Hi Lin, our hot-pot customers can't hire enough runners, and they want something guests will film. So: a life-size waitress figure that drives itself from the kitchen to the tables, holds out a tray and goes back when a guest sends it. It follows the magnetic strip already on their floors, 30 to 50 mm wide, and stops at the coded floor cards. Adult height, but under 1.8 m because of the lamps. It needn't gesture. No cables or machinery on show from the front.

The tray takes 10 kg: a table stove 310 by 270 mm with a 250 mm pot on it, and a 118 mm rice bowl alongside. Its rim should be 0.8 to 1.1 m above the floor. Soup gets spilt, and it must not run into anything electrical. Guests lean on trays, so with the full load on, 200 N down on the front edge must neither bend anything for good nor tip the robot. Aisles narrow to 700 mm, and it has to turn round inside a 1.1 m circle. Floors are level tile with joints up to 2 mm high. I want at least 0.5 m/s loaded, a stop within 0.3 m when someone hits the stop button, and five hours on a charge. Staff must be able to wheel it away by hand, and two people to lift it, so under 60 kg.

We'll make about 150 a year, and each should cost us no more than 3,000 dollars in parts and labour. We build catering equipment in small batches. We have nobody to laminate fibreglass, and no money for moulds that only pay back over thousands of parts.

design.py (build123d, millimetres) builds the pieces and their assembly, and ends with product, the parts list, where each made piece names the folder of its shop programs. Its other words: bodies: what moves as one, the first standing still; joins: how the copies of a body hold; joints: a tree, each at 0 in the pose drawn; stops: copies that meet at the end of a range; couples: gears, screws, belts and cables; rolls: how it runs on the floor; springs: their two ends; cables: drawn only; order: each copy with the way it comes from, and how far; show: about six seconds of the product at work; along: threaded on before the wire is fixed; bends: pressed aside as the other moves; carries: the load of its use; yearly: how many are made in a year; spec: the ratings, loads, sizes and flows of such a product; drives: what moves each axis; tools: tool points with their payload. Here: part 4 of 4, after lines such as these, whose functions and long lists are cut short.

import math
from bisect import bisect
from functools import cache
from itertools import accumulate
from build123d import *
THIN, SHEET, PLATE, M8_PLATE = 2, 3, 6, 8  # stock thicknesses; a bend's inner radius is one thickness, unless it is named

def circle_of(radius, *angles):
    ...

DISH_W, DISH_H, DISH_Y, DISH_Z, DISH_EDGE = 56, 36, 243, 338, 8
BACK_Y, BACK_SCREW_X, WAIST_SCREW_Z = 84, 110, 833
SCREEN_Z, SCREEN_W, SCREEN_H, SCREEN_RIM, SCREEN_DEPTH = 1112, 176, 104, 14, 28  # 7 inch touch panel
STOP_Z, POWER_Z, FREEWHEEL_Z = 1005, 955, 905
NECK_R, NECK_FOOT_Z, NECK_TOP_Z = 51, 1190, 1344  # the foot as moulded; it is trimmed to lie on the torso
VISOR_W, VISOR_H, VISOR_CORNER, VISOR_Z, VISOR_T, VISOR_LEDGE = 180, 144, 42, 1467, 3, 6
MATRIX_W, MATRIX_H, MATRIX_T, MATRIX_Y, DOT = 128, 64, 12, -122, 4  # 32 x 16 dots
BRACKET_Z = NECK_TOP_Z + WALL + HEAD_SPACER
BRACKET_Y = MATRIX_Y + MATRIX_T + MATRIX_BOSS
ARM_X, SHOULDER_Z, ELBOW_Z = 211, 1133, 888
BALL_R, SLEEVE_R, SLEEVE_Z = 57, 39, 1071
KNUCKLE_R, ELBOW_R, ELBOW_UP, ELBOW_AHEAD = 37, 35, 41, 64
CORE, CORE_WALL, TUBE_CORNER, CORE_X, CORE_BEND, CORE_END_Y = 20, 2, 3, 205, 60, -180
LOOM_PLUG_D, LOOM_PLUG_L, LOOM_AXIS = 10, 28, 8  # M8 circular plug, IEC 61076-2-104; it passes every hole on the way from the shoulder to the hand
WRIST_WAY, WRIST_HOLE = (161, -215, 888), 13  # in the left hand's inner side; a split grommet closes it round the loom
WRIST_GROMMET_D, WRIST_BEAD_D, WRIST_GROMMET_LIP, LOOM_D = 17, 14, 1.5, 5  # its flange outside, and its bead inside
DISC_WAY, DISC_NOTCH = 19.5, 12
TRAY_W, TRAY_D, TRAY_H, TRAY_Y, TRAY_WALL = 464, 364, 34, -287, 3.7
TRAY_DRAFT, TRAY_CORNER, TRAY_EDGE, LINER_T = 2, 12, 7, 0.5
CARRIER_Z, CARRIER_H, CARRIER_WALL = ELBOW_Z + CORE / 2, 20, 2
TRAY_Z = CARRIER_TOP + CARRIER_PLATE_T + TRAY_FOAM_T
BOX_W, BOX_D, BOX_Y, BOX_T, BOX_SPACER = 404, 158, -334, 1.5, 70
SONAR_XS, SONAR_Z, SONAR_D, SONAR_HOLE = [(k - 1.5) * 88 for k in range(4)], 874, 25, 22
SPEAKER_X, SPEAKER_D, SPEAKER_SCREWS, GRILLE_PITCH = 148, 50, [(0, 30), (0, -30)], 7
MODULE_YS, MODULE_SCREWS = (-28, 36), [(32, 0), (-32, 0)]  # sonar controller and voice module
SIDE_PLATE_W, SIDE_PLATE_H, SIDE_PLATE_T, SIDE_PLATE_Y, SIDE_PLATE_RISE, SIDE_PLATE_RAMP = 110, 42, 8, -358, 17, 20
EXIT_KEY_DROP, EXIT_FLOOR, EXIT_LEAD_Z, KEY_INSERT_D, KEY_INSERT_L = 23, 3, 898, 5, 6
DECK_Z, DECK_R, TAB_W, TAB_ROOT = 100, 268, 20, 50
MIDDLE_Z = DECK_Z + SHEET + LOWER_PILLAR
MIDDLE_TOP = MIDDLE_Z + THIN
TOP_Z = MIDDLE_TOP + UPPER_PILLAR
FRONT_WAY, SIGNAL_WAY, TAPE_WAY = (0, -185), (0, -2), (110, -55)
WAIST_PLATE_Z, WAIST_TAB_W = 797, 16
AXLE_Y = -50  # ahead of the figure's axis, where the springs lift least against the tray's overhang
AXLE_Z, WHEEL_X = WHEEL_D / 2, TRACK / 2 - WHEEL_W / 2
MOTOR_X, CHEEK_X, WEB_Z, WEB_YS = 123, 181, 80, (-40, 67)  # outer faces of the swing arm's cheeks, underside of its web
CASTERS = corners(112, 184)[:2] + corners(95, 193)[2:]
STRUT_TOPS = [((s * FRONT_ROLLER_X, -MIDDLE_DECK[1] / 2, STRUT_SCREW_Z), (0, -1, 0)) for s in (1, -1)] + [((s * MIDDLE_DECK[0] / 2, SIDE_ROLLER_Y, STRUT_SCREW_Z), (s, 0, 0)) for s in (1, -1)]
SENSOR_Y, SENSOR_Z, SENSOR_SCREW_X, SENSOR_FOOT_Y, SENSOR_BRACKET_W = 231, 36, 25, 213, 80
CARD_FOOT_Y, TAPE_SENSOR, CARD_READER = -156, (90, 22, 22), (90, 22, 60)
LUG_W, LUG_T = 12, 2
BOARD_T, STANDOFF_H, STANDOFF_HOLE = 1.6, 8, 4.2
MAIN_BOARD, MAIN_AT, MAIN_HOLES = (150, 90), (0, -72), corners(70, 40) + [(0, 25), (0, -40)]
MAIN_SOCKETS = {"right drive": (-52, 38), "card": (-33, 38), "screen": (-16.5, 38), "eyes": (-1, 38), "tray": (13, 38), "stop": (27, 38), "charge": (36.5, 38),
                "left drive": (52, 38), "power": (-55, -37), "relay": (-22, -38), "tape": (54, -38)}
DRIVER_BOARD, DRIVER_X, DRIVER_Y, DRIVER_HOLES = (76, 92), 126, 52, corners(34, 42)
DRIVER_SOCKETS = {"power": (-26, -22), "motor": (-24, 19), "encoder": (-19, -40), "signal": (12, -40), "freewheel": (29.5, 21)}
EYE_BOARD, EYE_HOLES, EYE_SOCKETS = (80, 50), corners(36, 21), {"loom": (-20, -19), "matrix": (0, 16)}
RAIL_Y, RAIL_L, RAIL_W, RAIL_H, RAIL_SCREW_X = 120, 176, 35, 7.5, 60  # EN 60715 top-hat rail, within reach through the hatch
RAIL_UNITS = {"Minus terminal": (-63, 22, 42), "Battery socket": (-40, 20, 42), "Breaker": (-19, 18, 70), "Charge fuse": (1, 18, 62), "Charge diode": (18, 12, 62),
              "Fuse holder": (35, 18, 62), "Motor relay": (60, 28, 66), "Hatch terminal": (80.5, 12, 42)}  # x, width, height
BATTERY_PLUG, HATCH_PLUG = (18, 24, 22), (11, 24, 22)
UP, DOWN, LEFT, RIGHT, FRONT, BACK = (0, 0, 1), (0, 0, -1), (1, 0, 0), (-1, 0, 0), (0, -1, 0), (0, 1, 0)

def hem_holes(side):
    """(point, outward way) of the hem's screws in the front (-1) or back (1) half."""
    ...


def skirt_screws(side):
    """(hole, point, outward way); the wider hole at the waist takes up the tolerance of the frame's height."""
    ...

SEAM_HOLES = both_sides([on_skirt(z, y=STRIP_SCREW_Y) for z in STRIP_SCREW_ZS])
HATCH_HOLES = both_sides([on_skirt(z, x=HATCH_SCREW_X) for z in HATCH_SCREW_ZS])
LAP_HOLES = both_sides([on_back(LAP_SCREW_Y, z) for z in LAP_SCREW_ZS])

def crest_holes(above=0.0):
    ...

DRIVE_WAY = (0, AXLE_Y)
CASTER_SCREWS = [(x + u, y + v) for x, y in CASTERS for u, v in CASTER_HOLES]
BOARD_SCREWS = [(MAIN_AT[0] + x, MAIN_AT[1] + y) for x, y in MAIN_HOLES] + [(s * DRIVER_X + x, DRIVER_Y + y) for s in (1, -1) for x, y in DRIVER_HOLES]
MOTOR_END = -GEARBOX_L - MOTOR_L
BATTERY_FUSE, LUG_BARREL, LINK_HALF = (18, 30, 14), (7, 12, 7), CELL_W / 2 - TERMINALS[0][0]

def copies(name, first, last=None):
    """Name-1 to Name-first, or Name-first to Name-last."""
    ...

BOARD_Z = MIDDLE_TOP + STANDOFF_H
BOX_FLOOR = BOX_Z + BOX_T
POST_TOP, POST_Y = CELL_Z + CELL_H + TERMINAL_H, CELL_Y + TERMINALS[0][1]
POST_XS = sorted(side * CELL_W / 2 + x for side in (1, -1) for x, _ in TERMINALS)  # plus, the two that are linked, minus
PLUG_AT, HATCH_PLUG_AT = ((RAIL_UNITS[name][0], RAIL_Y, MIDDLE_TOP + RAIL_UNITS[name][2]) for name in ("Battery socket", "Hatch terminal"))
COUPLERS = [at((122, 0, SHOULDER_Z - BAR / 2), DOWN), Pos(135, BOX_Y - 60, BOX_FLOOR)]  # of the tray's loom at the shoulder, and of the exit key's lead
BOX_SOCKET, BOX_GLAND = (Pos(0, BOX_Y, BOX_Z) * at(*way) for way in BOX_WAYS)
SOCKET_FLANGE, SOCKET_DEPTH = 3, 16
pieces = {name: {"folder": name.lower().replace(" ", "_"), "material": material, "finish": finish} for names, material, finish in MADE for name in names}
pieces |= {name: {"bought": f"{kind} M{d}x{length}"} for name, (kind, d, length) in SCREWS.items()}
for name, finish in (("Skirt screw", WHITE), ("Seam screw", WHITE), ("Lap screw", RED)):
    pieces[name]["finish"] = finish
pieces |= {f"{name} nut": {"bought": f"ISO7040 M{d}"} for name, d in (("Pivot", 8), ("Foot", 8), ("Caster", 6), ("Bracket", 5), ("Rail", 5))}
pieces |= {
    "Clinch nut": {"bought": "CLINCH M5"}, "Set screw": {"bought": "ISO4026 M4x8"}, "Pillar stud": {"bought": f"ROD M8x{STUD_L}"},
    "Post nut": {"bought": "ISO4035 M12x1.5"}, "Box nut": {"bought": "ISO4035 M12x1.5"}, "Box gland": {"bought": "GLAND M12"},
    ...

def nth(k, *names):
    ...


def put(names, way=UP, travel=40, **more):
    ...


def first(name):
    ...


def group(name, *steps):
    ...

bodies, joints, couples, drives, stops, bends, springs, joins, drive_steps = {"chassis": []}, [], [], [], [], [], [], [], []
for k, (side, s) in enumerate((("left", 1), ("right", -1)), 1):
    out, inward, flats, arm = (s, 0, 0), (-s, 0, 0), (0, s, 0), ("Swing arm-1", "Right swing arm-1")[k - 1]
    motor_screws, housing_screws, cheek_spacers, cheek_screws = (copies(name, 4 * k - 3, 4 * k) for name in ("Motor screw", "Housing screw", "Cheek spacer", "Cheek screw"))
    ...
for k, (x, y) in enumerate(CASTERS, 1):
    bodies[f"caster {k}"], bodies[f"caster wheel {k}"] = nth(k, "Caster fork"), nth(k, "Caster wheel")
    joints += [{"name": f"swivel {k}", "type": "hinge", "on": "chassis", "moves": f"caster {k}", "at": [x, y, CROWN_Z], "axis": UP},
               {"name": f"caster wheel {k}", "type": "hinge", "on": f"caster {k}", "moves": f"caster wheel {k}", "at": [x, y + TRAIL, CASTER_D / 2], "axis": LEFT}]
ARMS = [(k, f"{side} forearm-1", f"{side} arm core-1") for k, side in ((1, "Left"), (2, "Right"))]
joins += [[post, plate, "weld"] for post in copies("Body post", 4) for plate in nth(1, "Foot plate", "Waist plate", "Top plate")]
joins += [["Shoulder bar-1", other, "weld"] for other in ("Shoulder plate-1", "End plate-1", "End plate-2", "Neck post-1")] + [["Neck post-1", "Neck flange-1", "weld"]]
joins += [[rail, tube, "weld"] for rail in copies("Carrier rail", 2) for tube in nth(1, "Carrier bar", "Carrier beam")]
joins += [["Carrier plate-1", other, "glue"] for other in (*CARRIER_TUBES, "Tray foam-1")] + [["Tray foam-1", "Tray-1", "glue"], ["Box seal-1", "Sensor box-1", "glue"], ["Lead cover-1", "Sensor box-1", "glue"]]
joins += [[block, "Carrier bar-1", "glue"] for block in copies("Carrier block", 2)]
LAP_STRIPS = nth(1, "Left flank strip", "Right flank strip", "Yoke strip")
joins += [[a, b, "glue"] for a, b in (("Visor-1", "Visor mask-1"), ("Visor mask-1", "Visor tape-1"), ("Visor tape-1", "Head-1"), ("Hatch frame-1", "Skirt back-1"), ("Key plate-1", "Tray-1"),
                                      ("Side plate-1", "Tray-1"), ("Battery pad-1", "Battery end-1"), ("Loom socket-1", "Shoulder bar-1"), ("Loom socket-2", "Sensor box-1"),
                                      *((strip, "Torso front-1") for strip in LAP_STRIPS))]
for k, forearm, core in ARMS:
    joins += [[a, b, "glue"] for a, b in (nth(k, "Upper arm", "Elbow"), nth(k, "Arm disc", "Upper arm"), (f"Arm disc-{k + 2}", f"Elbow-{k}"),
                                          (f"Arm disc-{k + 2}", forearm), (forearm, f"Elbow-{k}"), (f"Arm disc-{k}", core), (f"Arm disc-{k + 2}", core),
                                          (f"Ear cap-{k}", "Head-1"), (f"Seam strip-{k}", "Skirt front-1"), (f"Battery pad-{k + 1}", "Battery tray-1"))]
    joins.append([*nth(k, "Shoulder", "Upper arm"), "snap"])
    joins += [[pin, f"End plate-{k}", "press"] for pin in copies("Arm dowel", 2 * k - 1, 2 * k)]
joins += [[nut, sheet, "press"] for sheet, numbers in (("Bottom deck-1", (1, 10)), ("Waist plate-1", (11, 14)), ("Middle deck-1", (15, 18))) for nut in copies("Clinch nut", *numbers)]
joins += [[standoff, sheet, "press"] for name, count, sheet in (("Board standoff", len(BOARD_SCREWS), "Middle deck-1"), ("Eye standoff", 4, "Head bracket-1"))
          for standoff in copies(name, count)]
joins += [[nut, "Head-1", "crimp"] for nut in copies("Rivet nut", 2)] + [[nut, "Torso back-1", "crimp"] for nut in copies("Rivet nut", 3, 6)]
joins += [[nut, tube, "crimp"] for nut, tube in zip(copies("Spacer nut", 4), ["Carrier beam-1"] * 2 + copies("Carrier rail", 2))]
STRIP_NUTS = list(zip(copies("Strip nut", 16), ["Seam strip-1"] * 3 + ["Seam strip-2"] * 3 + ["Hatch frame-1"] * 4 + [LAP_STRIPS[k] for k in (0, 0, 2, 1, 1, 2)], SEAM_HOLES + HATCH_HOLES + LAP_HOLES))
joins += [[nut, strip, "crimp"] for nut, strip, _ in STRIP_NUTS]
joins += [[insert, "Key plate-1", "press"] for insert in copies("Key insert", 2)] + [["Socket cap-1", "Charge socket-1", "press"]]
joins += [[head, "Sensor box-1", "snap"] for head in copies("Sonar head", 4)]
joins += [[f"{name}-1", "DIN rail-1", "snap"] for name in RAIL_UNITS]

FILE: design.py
joins += [["Tray liner-1", "Tray-1", "rests"], ["Stove-1", "Tray liner-1", "rests"], ["Hot pot-1", "Stove-1", "rests"], ["Bowl-1", "Tray liner-1", "rests"]]


def square_to(name, holes, travel=15):
    """Each copy along its own hole."""
    return [put(f"{name}-{k}", way, travel) for k, (*_, way) in enumerate(holes, 1)]


def with_nuts(strip):
    return group(strip, first(strip), *[put(nut, way, 15) for nut, owner, (_, way) in STRIP_NUTS if owner == strip])


KEY_WAY = (math.cos(math.radians(TRAY_DRAFT)), 0, -math.sin(math.radians(TRAY_DRAFT)))
order = [
    *drive_steps,
    group("front clamp", first("Battery end-1"), put("Battery pad-1", DOWN)),
    group("card reader", first("Sensor bracket-1"), put("Card reader-1", BACK), put(copies("Sensor screw", 2), FRONT, 15)),
    group("tape sensor", first("Sensor bracket-2"), put("Tape sensor-1", FRONT), put(copies("Sensor screw", 3, 4), BACK, 15)),
    group("middle deck", first("Middle deck-1"), *[put(f"Clinch nut-{k}", [-v for v in way], 10) for k, (_, way) in enumerate(STRUT_TOPS, 15)],
          put(copies("Board standoff", len(BOARD_SCREWS)), DOWN), put(copies("Deck grommet", 2)),
          put("@left post", DOWN), put("@right post", DOWN), put(copies("Post nut", 3, 4)), put(["Main board-1", *copies("Driver board", 2)]), put(copies("Board screw", len(BOARD_SCREWS))),
          put("DIN rail-1"), put(copies("Rail screw", 2)), put(copies("Rail nut", 2), DOWN), put(nth(1, *RAIL_UNITS, "Battery plug", "Hatch plug"))),
    group("body frame", first("Waist plate-1"), put(["Clinch nut-11", "Clinch nut-13"], FRONT, 10), put(["Clinch nut-12", "Clinch nut-14"], BACK, 10),
          put(copies("Body post", 4), UP, 400), put("Foot plate-1", DOWN), put("Top plate-1")),
    group("top deck", first("Top deck-1"), put("@body frame"), put(copies("Foot screw", 4)), put(copies("Foot nut", 4), DOWN), put("Grommet-3")),
    group("base", first("Bottom deck-1"), *[put(f"Clinch nut-{k}", [-v for v in way], 10) for k, (_, way) in enumerate(hem_holes(-1) + hem_holes(1), 1)], put(copies("Clinch nut", 7, 10), DOWN),
          put(copies("Grommet", 2)), put(copies("Lower pillar", 4)), put(copies("Pillar screw", 4), DOWN),
          *[put(nth(k, "Caster plate", "Caster fork", "Caster wheel"), DOWN) for k in range(1, 5)], put(copies("Caster screw", 16), DOWN, 110), put(copies("Caster nut", 16)),
          put("@left drive", DOWN), put("@right drive", DOWN), put(copies("Block screw", 4)),
          put(["@card reader"], DOWN), put(["@tape sensor"], DOWN), put(copies("Bracket screw", 4), DOWN, 25), put(copies("Bracket nut", 4)),
          put("Battery tray-1"), put("Battery pad-2", RIGHT, 20), put("Battery pad-3", LEFT, 20), put("@front clamp"), put(copies("Battery screw", 3, 4), UP, 15),
          put(copies("Drive spring", 2), UP, 100), put(copies("Pillar stud", 4)), put("@middle deck", UP, 230), put(copies("Upper pillar", 4)),
          put("@left stop", DOWN, 60), put("@right stop", DOWN, 60),
          put(copies("Roller strut", 4)), put(copies("Roller post", 4), DOWN, 110), put(copies("Roller screw", 4), UP, 25), put(copies("Anti-tip roller", 4), DOWN), *square_to("Strut screw", STRUT_TOPS, 20)),
    first("@base"), put("@top deck"), put(copies("Pillar screw", 5, 8)),
    *map(with_nuts, [*copies("Seam strip", 2), "Hatch frame-1", *LAP_STRIPS]),
    group("skirt front", first("Skirt front-1"), put("@Seam strip-1", BACK), put("@Seam strip-2", BACK)), group("skirt back", first("Skirt back-1"), put("@Hatch frame-1", FRONT)),
    put("@skirt front", FRONT, 340), put("@skirt back", BACK, 320), *square_to("Skirt screw", skirt_screws(-1) + skirt_screws(1)), *square_to("Seam screw", SEAM_HOLES),
    # the blocks go in after the skirt and through the hatch, as they do in service
    put(copies("Battery", 2), BACK, 240), put("Battery stop-1", BACK, 60), put(copies("Battery screw", 2), UP, 15),
    put(nth(1, "Battery fuse", "Battery link", "Battery lug"), UP, 15), put(copies("Terminal screw", 4), UP, 15),
    group("hatch", first("Service hatch-1"), put("Charge socket-1", BACK), put("Socket nut-1", FRONT), put("Socket cap-1", BACK)), put("@hatch", BACK, 80), *square_to("Hatch screw", HATCH_HOLES),
    group("shoulder frame", first("Shoulder bar-1"), put("Shoulder plate-1", DOWN), put("End plate-1", LEFT), put("End plate-2", RIGHT), put("Neck post-1"), put("Neck flange-1")),
    group("shoulders", first("@shoulder frame"), put(copies("Arm dowel", 2), LEFT, 20), put(copies("Arm dowel", 3, 4), RIGHT, 20)),
    put("@shoulders"), put(copies("Shoulder screw", 4)), put(copies("Back spacer", 2), BACK), put(copies("Spacer screw", 2), FRONT, 50), put(nth(1, "Loom socket", "Loom plug"), DOWN, 20),
    *[step for (k, forearm, core), side, way in zip(ARMS, ("left", "right"), (LEFT, RIGHT)) for step in (
        group(f"{side} arm", first(core), {"put": [f"Elbow-{k}"], "along": core}, put(f"Arm disc-{k + 2}", FRONT, 130), put(forearm, FRONT, 130),
              put(f"Upper arm-{k}", UP, 260), put(f"Arm disc-{k}", UP, 110)),
        put(f"@{side} arm", way), put(copies("Arm screw", 3 * k - 2, 3 * k), way))],
    group("chest", first("Torso front-1"), *[put(f"@{strip}", BACK, 60) for strip in LAP_STRIPS]),
    group("back", first("Torso back-1"), put(copies("Rivet nut", 3, 6), BACK, 15), put(nth(1, "Stop button", "Power button", "Freewheel switch"), BACK, 50),
          put(nth(1, "Stop nut", "Power nut", "Freewheel nut"), FRONT, 50)),
    put("@chest", FRONT, 400), put("Torso screw-1", FRONT), put("@back", BACK, 150), put(copies("Torso screw", 2, 4), BACK), *square_to("Lap screw", LAP_HOLES), put("Neck-1", UP, 170),
    put(nth(1, "Touch screen", "Screen glass"), BACK), put(copies("Screen screw", 4), BACK),
    group("sensor box", first("Sensor box-1"), put("Box socket-1", BACK, 25), put("Box nut-1", FRONT, 25), put("Box gland-1", LEFT, 20), put("Box nut-2", RIGHT, 20),
          put(nth(2, "Loom socket", "Loom plug"), UP, 100), put(copies("Sonar head", 4), FRONT),
          put([*nth(1, "Sonar controller", "Voice module"), *copies("Speaker", 2)], UP, 100), put(copies("Module screw", 8), DOWN), put("Box seal-1")),
    group("carrier", first("Carrier bar-1"), put(copies("Carrier rail", 2), FRONT), put("Carrier beam-1", FRONT)),
    group("tray", first("Tray-1"), put("Key plate-1", LEFT), put("Side plate-1", RIGHT), put(copies("Key insert", 2), KEY_WAY, 15), put("Exit key-1", KEY_WAY),
          put(copies("Key screw", 2), KEY_WAY, 25), put("Key face-1", KEY_WAY)),
    group("tray unit", first("@carrier"), put("Carrier block-1", LEFT), put("Carrier block-2", RIGHT), put(copies("Spacer nut", 4), DOWN, 15),
          put("Carrier plate-1"), put("Tray foam-1"), put("@tray"), put(copies("Box spacer", 4), DOWN), put("@sensor box", DOWN, 100), put(copies("Box screw", 4), DOWN),
          put("Lead cover-1", FRONT, 80)),
    # the loom is laid in as the left arm is built, and hangs from the hand; it is plugged into the box from outside, once the unit is screwed down
    {"put": ["@tray unit"], "path": [[0, 0, CARRIER_H - 1], [0, -400, 0]]}, put(copies("Carrier screw", 4), DOWN, 60), put("Box plug-1", BACK, 20),
    put("Wrist grommet-1", RIGHT, 15), put(copies("Shoulder", 2), UP, 120), {"put": ["Tray liner-1"], "path": [[0, 0, 50], [0, -400, 0]]},
    group("head", first("Head-1"), put("Ear cap-1", LEFT), put("Ear cap-2", RIGHT), *square_to("Rivet nut", crest_holes())),
    put("@head"), put(copies("Head spacer", 3), UP, 290),
    group("eyes", first("Head bracket-1"), put(copies("Eye standoff", 4), FRONT), put(["LED matrix-1", *copies("Lit eye", 2)], FRONT), put(copies("Matrix screw", 4), BACK),
          put("Eye board-1", BACK), put(copies("Board screw", len(BOARD_SCREWS) + 1, len(BOARD_SCREWS) + 4), BACK)),
    put("@eyes", FRONT, 190), put(copies("Head screw", 3), UP, 220), put("Visor tape-1", FRONT), put("Visor mask-1", FRONT), put("Visor-1", FRONT), put("Crest-1", UP, 60),
    *square_to("Crest screw", crest_holes(), 20),
    put(nth(1, "Stove", "Bowl"), UP, 60), put("Hot pot-1", UP, 20)]

# Rails
#   24 V, 16 A: two 12 V 22 Ah blocks in series, through the 20 A fuse on the plus post, the battery plug and the breaker (2.5 mm2).
#     The battery's posts wear insulating boots, which aren't drawn
#   Charger, 2 A: socket, the hatch's lead and plug, blocking diode, a 3 A fuse of its own, battery; the diode keeps the socket's pins dead and bears a reversed charger (1 mm2).
#   24 V drive, 9.6 A peak: breaker, motor relay, the two driver boards (1.5 mm2).
#   24 V logic, 3 A: breaker, fuse, power button, main board (1 mm2).
#   12 V 2 A, 5 V 1.5 A and 3.3 V: converters on the main board.
#   The chassis is tied to the rail's minus terminal, by a lead as thick as the battery's, with a lug on bare metal under a caster's nut.
# Loads and inputs
#   each motor: the MOSFET bridge of its driver board, limited to 4.8 A, through the make contact of that board's brake relay, by a two-core lead
#   each brake relay: its coil lies beside the motor relay's, by two cores of the signal lead. Without current, its back contact takes the motor off the bridge
#     and puts it across 4.7 ohm: that stops the loaded robot from 0.64 m/s in about 0.2 m, and from 0.3 m/s in 0.06 m. There is no holding brake, as it works on level floors
#   freewheel switch: two of its contacts lie in series with the brake resistors, by a two-core lead from each driver board, and the third with the stop button.
#     Turned, it drops the relays and leaves the motors open, with the power on or off, so that the robot can be wheeled by hand and can't drive
#   each encoder: a four-core lead to its driver board, and on by the eight-core signal lead to the main board's timer inputs; a stalled wheel drops the relays
#   stop button: normally closed, in series with the coils of all three relays, which a transistor of the main board also switches; the logic stays on
#   charger's plug: bridges the socket's third pin to minus, which holds that transistor off, so that the robot can't drive away on the lead
#   tape sensor, card reader: 12 V and RS-485, a lead each; touch screen: 12 V and a serial line
#   eye board: 5 V and a serial line, up the neck post; it scans the matrix by a ribbon
#   tray loom, five cores, from a coupler at the shoulder down the left arm and by a drip loop to the box's socket: 12 V and RS-485 for voice module (speakers) and sonar controller (four heads)
#   exit key: 12 V from that loom by a coupler of its own, through a gland; its contact closes the fifth core to minus, which an input of the main board reads
# No plug fits a socket with other pins: only the two drives, and tape sensor and card reader, have like ones.
def cable(d, colour, start, *way, end, body="chassis"):
    """start and end are (point, direction)."""
    points = [start[0], *way, end[0]]
    heading = [tuple((Vector(c) - Vector(b)).normalized() + (Vector(b) - Vector(a)).normalized()) for a, b, c in zip(points, points[1:], points[2:])]
    return {"d": d, "finish": f"{colour} rubber", "through": [[body, *start], *(["chassis", p, h] for p, h in zip(way, heading)), ["chassis", *end]]}


def main_socket(name, pole=0):
    return MAIN_AT[0] + MAIN_SOCKETS[name][0] + pole, MAIN_AT[1] + MAIN_SOCKETS[name][1], BOARD_Z + BOARD_T + 1


def driver_socket(side, name, pole=0):
    return side * DRIVER_X + DRIVER_SOCKETS[name][0] + pole, DRIVER_Y + DRIVER_SOCKETS[name][1], BOARD_Z + BOARD_T + 1


def terminal(name, side, pole=0):
    """A screw terminal on the front (-1) or rear (1) shoulder of a rail unit."""
    x, _, height = RAIL_UNITS[name]
    return x + pole, RAIL_Y + 31 * side, MIDDLE_TOP + height - 16


def arch(a, b, top):
    return [(a[0] + (b[0] - a[0]) * f, a[1] + (b[1] - a[1]) * f, top) for f in (0.35, 0.65)] if math.dist(a[:2], b[:2]) > 90 else [((a[0] + b[0]) / 2, (a[1] + b[1]) / 2, top)]


def jumper(d, colour, a, b, top):
    return cable(d, colour, (a, UP), *arch(a, b, top), end=(b, DOWN))


def riser(spot, *heights):
    return [(*spot, z) for z in heights]


def through_deck(spot, to, top):
    """Up through a grommet of the middle deck, and over to a terminal."""
    return riser(spot, MIDDLE_Z - 4, MIDDLE_Z + 4, MIDDLE_Z + 12) + arch(spot, to, top)


LOOM = dict(zip(("tray", "stop", "screen", "feed", "return", "eyes", "left", "right"), circle_of(7, 0, 60, 120, 180, 240, 300) + circle_of(2, 0, 180)))  # places in the frame's bores


def climb(name, last):
    return riser(LOOM[name], TOP_Z - 14, TOP_Z, TOP_Z + 20, WAIST_PLATE_Z - 200, WAIST_PLATE_Z, last)


def coupler(k, end):
    """Where the lead leaves a coupler's socket (-1) or plug (1)."""
    return tuple((COUPLERS[k] * Pos(end * LOOM_PLUG_L, 0, LOOM_AXIS)).position)


def plug_pole(pole):
    return PLUG_AT[0] + pole, PLUG_AT[1], PLUG_AT[2] + BATTERY_PLUG[2]


def on_box_socket(z):
    return tuple((BOX_SOCKET * Pos(0, 0, z)).position)


cables = [
    cable(4, "red", ((POST_XS[0], POST_Y - LUG_W - BATTERY_FUSE[1], POST_TOP + 7), FRONT), (POST_XS[0], 178, POST_TOP + 24), (-55, 168, 370), (-47, 140, 392), end=(plug_pole(-4), DOWN)),
    cable(4, "black", ((POST_XS[3], POST_Y - LUG_W - LUG_BARREL[1], POST_TOP + 4), FRONT), (45, 186, POST_TOP + 12), (-20, 182, POST_TOP + 26), (-38, 170, 365), (-37, 142, 392), end=(plug_pole(4), DOWN)),
    jumper(4, "red", terminal("Battery socket", -1, 5), terminal("Breaker", -1, -4), 378),
    jumper(4, "black", terminal("Battery socket", -1, -5), terminal("Minus terminal", -1, 7), 350),
    cable(4, "black", (terminal("Minus terminal", 1, -7), UP), (-82, 172, 350), (-94, 188, 300), (-92, 197, 180),
          end=((CASTER_SCREWS[4][0], CASTER_SCREWS[4][1] - 8, DECK_Z + SHEET), DOWN)),
    # the hatch's lead hangs in a loop beside the battery, long enough to lay the hatch on the floor before it is unplugged
    cable(6, "black", ((0, DISH_Y - 16, DISH_Z), FRONT), (20, 203, 335), (85, 197, 322), (104, 200, 250), (110, 205, 170), (134, 196, 138), (154, 180, 175), (142, 178, 290), (120, 178, 365),
          (86, 168, 398), (80, 138, 400), end=((*HATCH_PLUG_AT[:2], HATCH_PLUG_AT[2] + HATCH_PLUG[2]), DOWN)),
    cable(2.5, "red", (terminal("Hatch terminal", 1, -3), UP), (72, 160, 370), (40, 163, 378), end=(terminal("Charge diode", 1), DOWN)),
    cable(2.5, "black", (terminal("Hatch terminal", 1, 3), UP), (78, 166, 364), (20, 176, 376), (-50, 162, 368), end=(terminal("Minus terminal", 1, 5), DOWN)),
    cable(2.5, "blue", (terminal("Hatch terminal", -1), UP), (78, 60, 362), (48, -12, 360), end=(main_socket("charge", -1), DOWN)),
    jumper(2.5, "red", terminal("Charge diode", -1), terminal("Charge fuse", -1, 4), 366),
    cable(2.5, "red", (terminal("Charge fuse", 1), UP), (0, 135, 386), (-4, 102, 388), end=(terminal("Breaker", -1, 4), DOWN)),
    jumper(4, "red", terminal("Breaker", 1, -4), terminal("Motor relay", 1, -7), 396),
    jumper(2.5, "red", terminal("Breaker", 1, 4), terminal("Fuse holder", 1), 385),
    jumper(2.5, "black", terminal("Minus terminal", -1, -7), main_socket("power", 2), 385),
    jumper(3.5, "grey", main_socket("relay"), terminal("Motor relay", -1, -9), 395),
    cable(2.5, "red", (terminal("Fuse holder", -1), UP), (24, 70, 385), (-2, 20, 398), *climb("feed", POWER_Z - 70), (-4, 20, POWER_Z - 12), end=((-4, BACK_Y - 34, POWER_Z), BACK)),
    cable(2.5, "red", (main_socket("power", -2), UP), (-35, -65, 372), *climb("return", POWER_Z - 70), (3, 18, POWER_Z - 12), end=((4, BACK_Y - 34, POWER_Z), BACK)),
    cable(4, "grey", (main_socket("stop"), UP), (18, -14, 368), *climb("stop", STOP_Z - 50), end=((0, BACK_Y - 42, STOP_Z), BACK)),
    cable(4, "grey", ((0, BACK_Y - 42, FREEWHEEL_Z + 6), FRONT), (10, 27, FREEWHEEL_Z + 28), (10, 27, STOP_Z - 22), end=((6, BACK_Y - 42, STOP_Z), BACK)),
    cable(5, "black", (main_socket("screen"), UP), (-11, -14, 368), *climb("screen", SCREEN_Z - 85), end=((0, BACK_Y - SCREEN_DEPTH, SCREEN_Z - 35), BACK)),
    cable(4, "black", (main_socket("eyes"), UP), (0, -20, 368), *climb("eyes", SHOULDER_Z - 60), *riser((2, -3), SHOULDER_Z, NECK_TOP_Z - 40, NECK_TOP_Z, BRACKET_Z + 4),
          (12, -35, VISOR_Z + EYE_SOCKETS["loom"][1] - 2), end=((-EYE_SOCKETS["loom"][0], BRACKET_Y + THIN + STANDOFF_H + BOARD_T + 1, VISOR_Z + EYE_SOCKETS["loom"][1]), FRONT)),
    cable(1, "grey", ((0, BRACKET_Y + THIN + STANDOFF_H + BOARD_T + 1, VISOR_Z + EYE_SOCKETS["matrix"][1]), BACK), (25, -62, VISOR_Z + 8), (50, -88, VISOR_Z), end=((50, MATRIX_Y + MATRIX_T, VISOR_Z), FRONT)),
    cable(LOOM_D, "black", (main_socket("tray"), UP), (9, -17, 368), *climb("tray", 1020), (40, 0, 1075), end=(coupler(0, -1), LEFT)),
    cable(LOOM_D, "black", (coupler(0, 1), LEFT), (168, 16, 1112), (190, 27, 1112), *riser((ARM_X, DISC_WAY), SLEEVE_Z + 12, SLEEVE_Z - 8, ELBOW_Z + CORE_BEND),
          (ARM_X, -5, ELBOW_Z + 5), (ARM_X, 4 - ELBOW_AHEAD, ELBOW_Z - DISC_WAY), (ARM_X, -5 - ELBOW_AHEAD, ELBOW_Z - DISC_WAY), (200, -95, 871), (189, -125, 878), (185, -170, 886),
          (184, -196, 888), (178, -210, 888), (168, -215, 888), WRIST_WAY, (152, -215, 887), (141, -211, 878), (131, -203, 859), (117, -192, 848), (100, -200, 856), end=(on_box_socket(SOCKET_FLANGE + LOOM_PLUG_L), FRONT)),
    cable(4, "black", (on_box_socket(-SOCKET_DEPTH), FRONT), (85, -290, BOX_FLOOR + 24), (62, -298, BOX_FLOOR + 10), end=((40, BOX_Y + MODULE_YS[1], BOX_FLOOR + 8), RIGHT)),
    cable(3, "grey", (on_box_socket(-SOCKET_DEPTH), FRONT), (96, -300, BOX_FLOOR + 22), (92, BOX_Y, BOX_FLOOR + 8), (97, -378, BOX_FLOOR + 12), end=(coupler(1, -1), LEFT)),
    cable(4, "grey", ((-40, BOX_Y + MODULE_YS[1] - 10, BOX_FLOOR + 8), RIGHT), (-60, BOX_Y, BOX_FLOOR + 8), end=((-40, BOX_Y + MODULE_YS[0] + 10, BOX_FLOOR + 8), LEFT)),
    *[cable(4, "black", ((x, BOX_Y - BOX_D / 2 + 20, SONAR_Z), BACK), (0.75 * x, BOX_Y - 32, SONAR_Z - 8), end=((x / 4, BOX_Y + MODULE_YS[0] + 12, BOX_FLOOR + 16), DOWN)) for x in SONAR_XS],
    *[cable(1.5, colour, ((s * 25, BOX_Y + MODULE_YS[1] + dy, BOX_FLOOR + 14), UP), (s * 70, BOX_Y + 18 + dy, BOX_FLOOR + 32), end=((s * (SPEAKER_X - 14), BOX_Y + dy, BOX_FLOOR + 18), (s, 0, 0)))
      for s in (1, -1) for colour, dy in (("red", 2), ("black", -2))],
    cable(4, "black", ((TRAY_W / 2 + SIDE_PLATE_T - 2, SIDE_PLATE_Y, EXIT_LEAD_Z), RIGHT), *[(BOX_W / 2 + x, SIDE_PLATE_Y, EXIT_LEAD_Z) for x in (22, 6, -10)], (174, SIDE_PLATE_Y + 4, 882),
          (186, -372, 856), (186, -390, 840), end=(coupler(1, 1), RIGHT)),

    cable(4, "black", ((0, -SENSOR_Y - 11, SENSOR_Z + 11), UP), (-25, -245, 64), (-48, -232, 84), (-36, -206, 84), (-6, -188, 84), *riser(FRONT_WAY, DECK_Z - 4, DECK_Z + 12), (50, -130, 200),
          *through_deck(TAPE_WAY, main_socket("tape"), 352), end=(main_socket("tape"), DOWN)),
    cable(4, "black", ((0, CARD_FOOT_Y - SENSOR_FOOT_Y + SENSOR_Y + CARD_READER[2], SENSOR_Z), BACK), (0, AXLE_Y - 8, SENSOR_Z + 14), *riser(DRIVE_WAY, DECK_Z - 14, DECK_Z + 12),
          *through_deck(SIGNAL_WAY, main_socket("card"), 345), end=(main_socket("card"), DOWN))]
for s, side in ((1, "left"), (-1, "right")):
    cables += [cable(d, colour, ((s * (MOTOR_X + MOTOR_END - 9), AXLE_Y + y, AXLE_Z + 17), UP), *riser((5.5 * s, AXLE_Y + y), DECK_Z - 3, DECK_Z + 12), (18 * s, AXLE_Y / 2 + 2 * y, 200),
                     *through_deck((5.5 * s, SIGNAL_WAY[1] + y), driver_socket(s, name), top), end=(driver_socket(s, name), DOWN), body=f"{side} swing")
               for d, colour, name, y, top in ((4.5, "black", "motor", 5, 356), (3.5, "grey", "encoder", -5, 348))]
    cables += [jumper(5, "grey", main_socket(f"{side} drive"), driver_socket(s, "signal"), 350),
               cable(3.5, "blue", (driver_socket(s, "freewheel"), UP), (s * 92, 50, 372), (s * 16, 8, 392), *climb(side, FREEWHEEL_Z - 60), (s * 4, 14, FREEWHEEL_Z - 14),
                     end=((s * 4, BACK_Y - 42, FREEWHEEL_Z - 3), BACK)),
               jumper(3, "red", terminal("Motor relay", -1, 4 + 4 * s), driver_socket(s, "power", -2), 392),
               jumper(3, "black", terminal("Minus terminal", -1, 2 * s), driver_socket(s, "power", 2), 372)]


def steered(angle):
    """In a bend, the front and the rear casters swing opposite ways."""
    return {f"swivel {k}": math.copysign(1, AXLE_Y - y) * angle for k, (_, y) in enumerate(CASTERS, 1)}


product = {
    "name": "Restaurant waitress robot, tape guided",
    "yearly": 150,
    "pieces": pieces, "bodies": bodies, "joins": joins, "joints": joints, "stops": stops, "couples": couples, "drives": drives, "springs": springs, "bends": bends,
    "rolls": {"along": FRONT, "wheels": [["left wheel", "Tyre-1"], ["right wheel", "Tyre-2"]] + [[f"caster wheel {k}", f"Caster wheel-{k}"] for k in range(1, 5)]},
    "tools": [{"on": "Tray-1", "at": [0, TRAY_Y, TRAY_Z + TRAY_WALL], "payload_kg": 10}],
    "carries": [{"on": ["Tray-1"], "newtons": 98}],
    "cables": cables,
    "order": order,
    "show": [{"light": True, "seconds": 0.6}, {"move": {"roll": 300, **steered(25)}, "seconds": 1.2}, {"move": {"roll": 600, **steered(0)}, "seconds": 1.2}, {"light": True, "seconds": 1},
             {"move": {"roll": 850, **steered(-25)}, "seconds": 1}, {"move": {"roll": 1100, **steered(0)}, "seconds": 1}],
    "spec": {"size": [None, None, 1608], "grams": 49000, "volts": 24, "watts": 70, "run_hours": 5,
             "loads": [{"on": "Tray-1", "newtons": 200, "way": DOWN, "at": [0, TRAY_Y - TRAY_D / 2 + TRAY_EDGE, TRAY_Z + TRAY_WALL]}]}}  # a guest leans on the tray's front
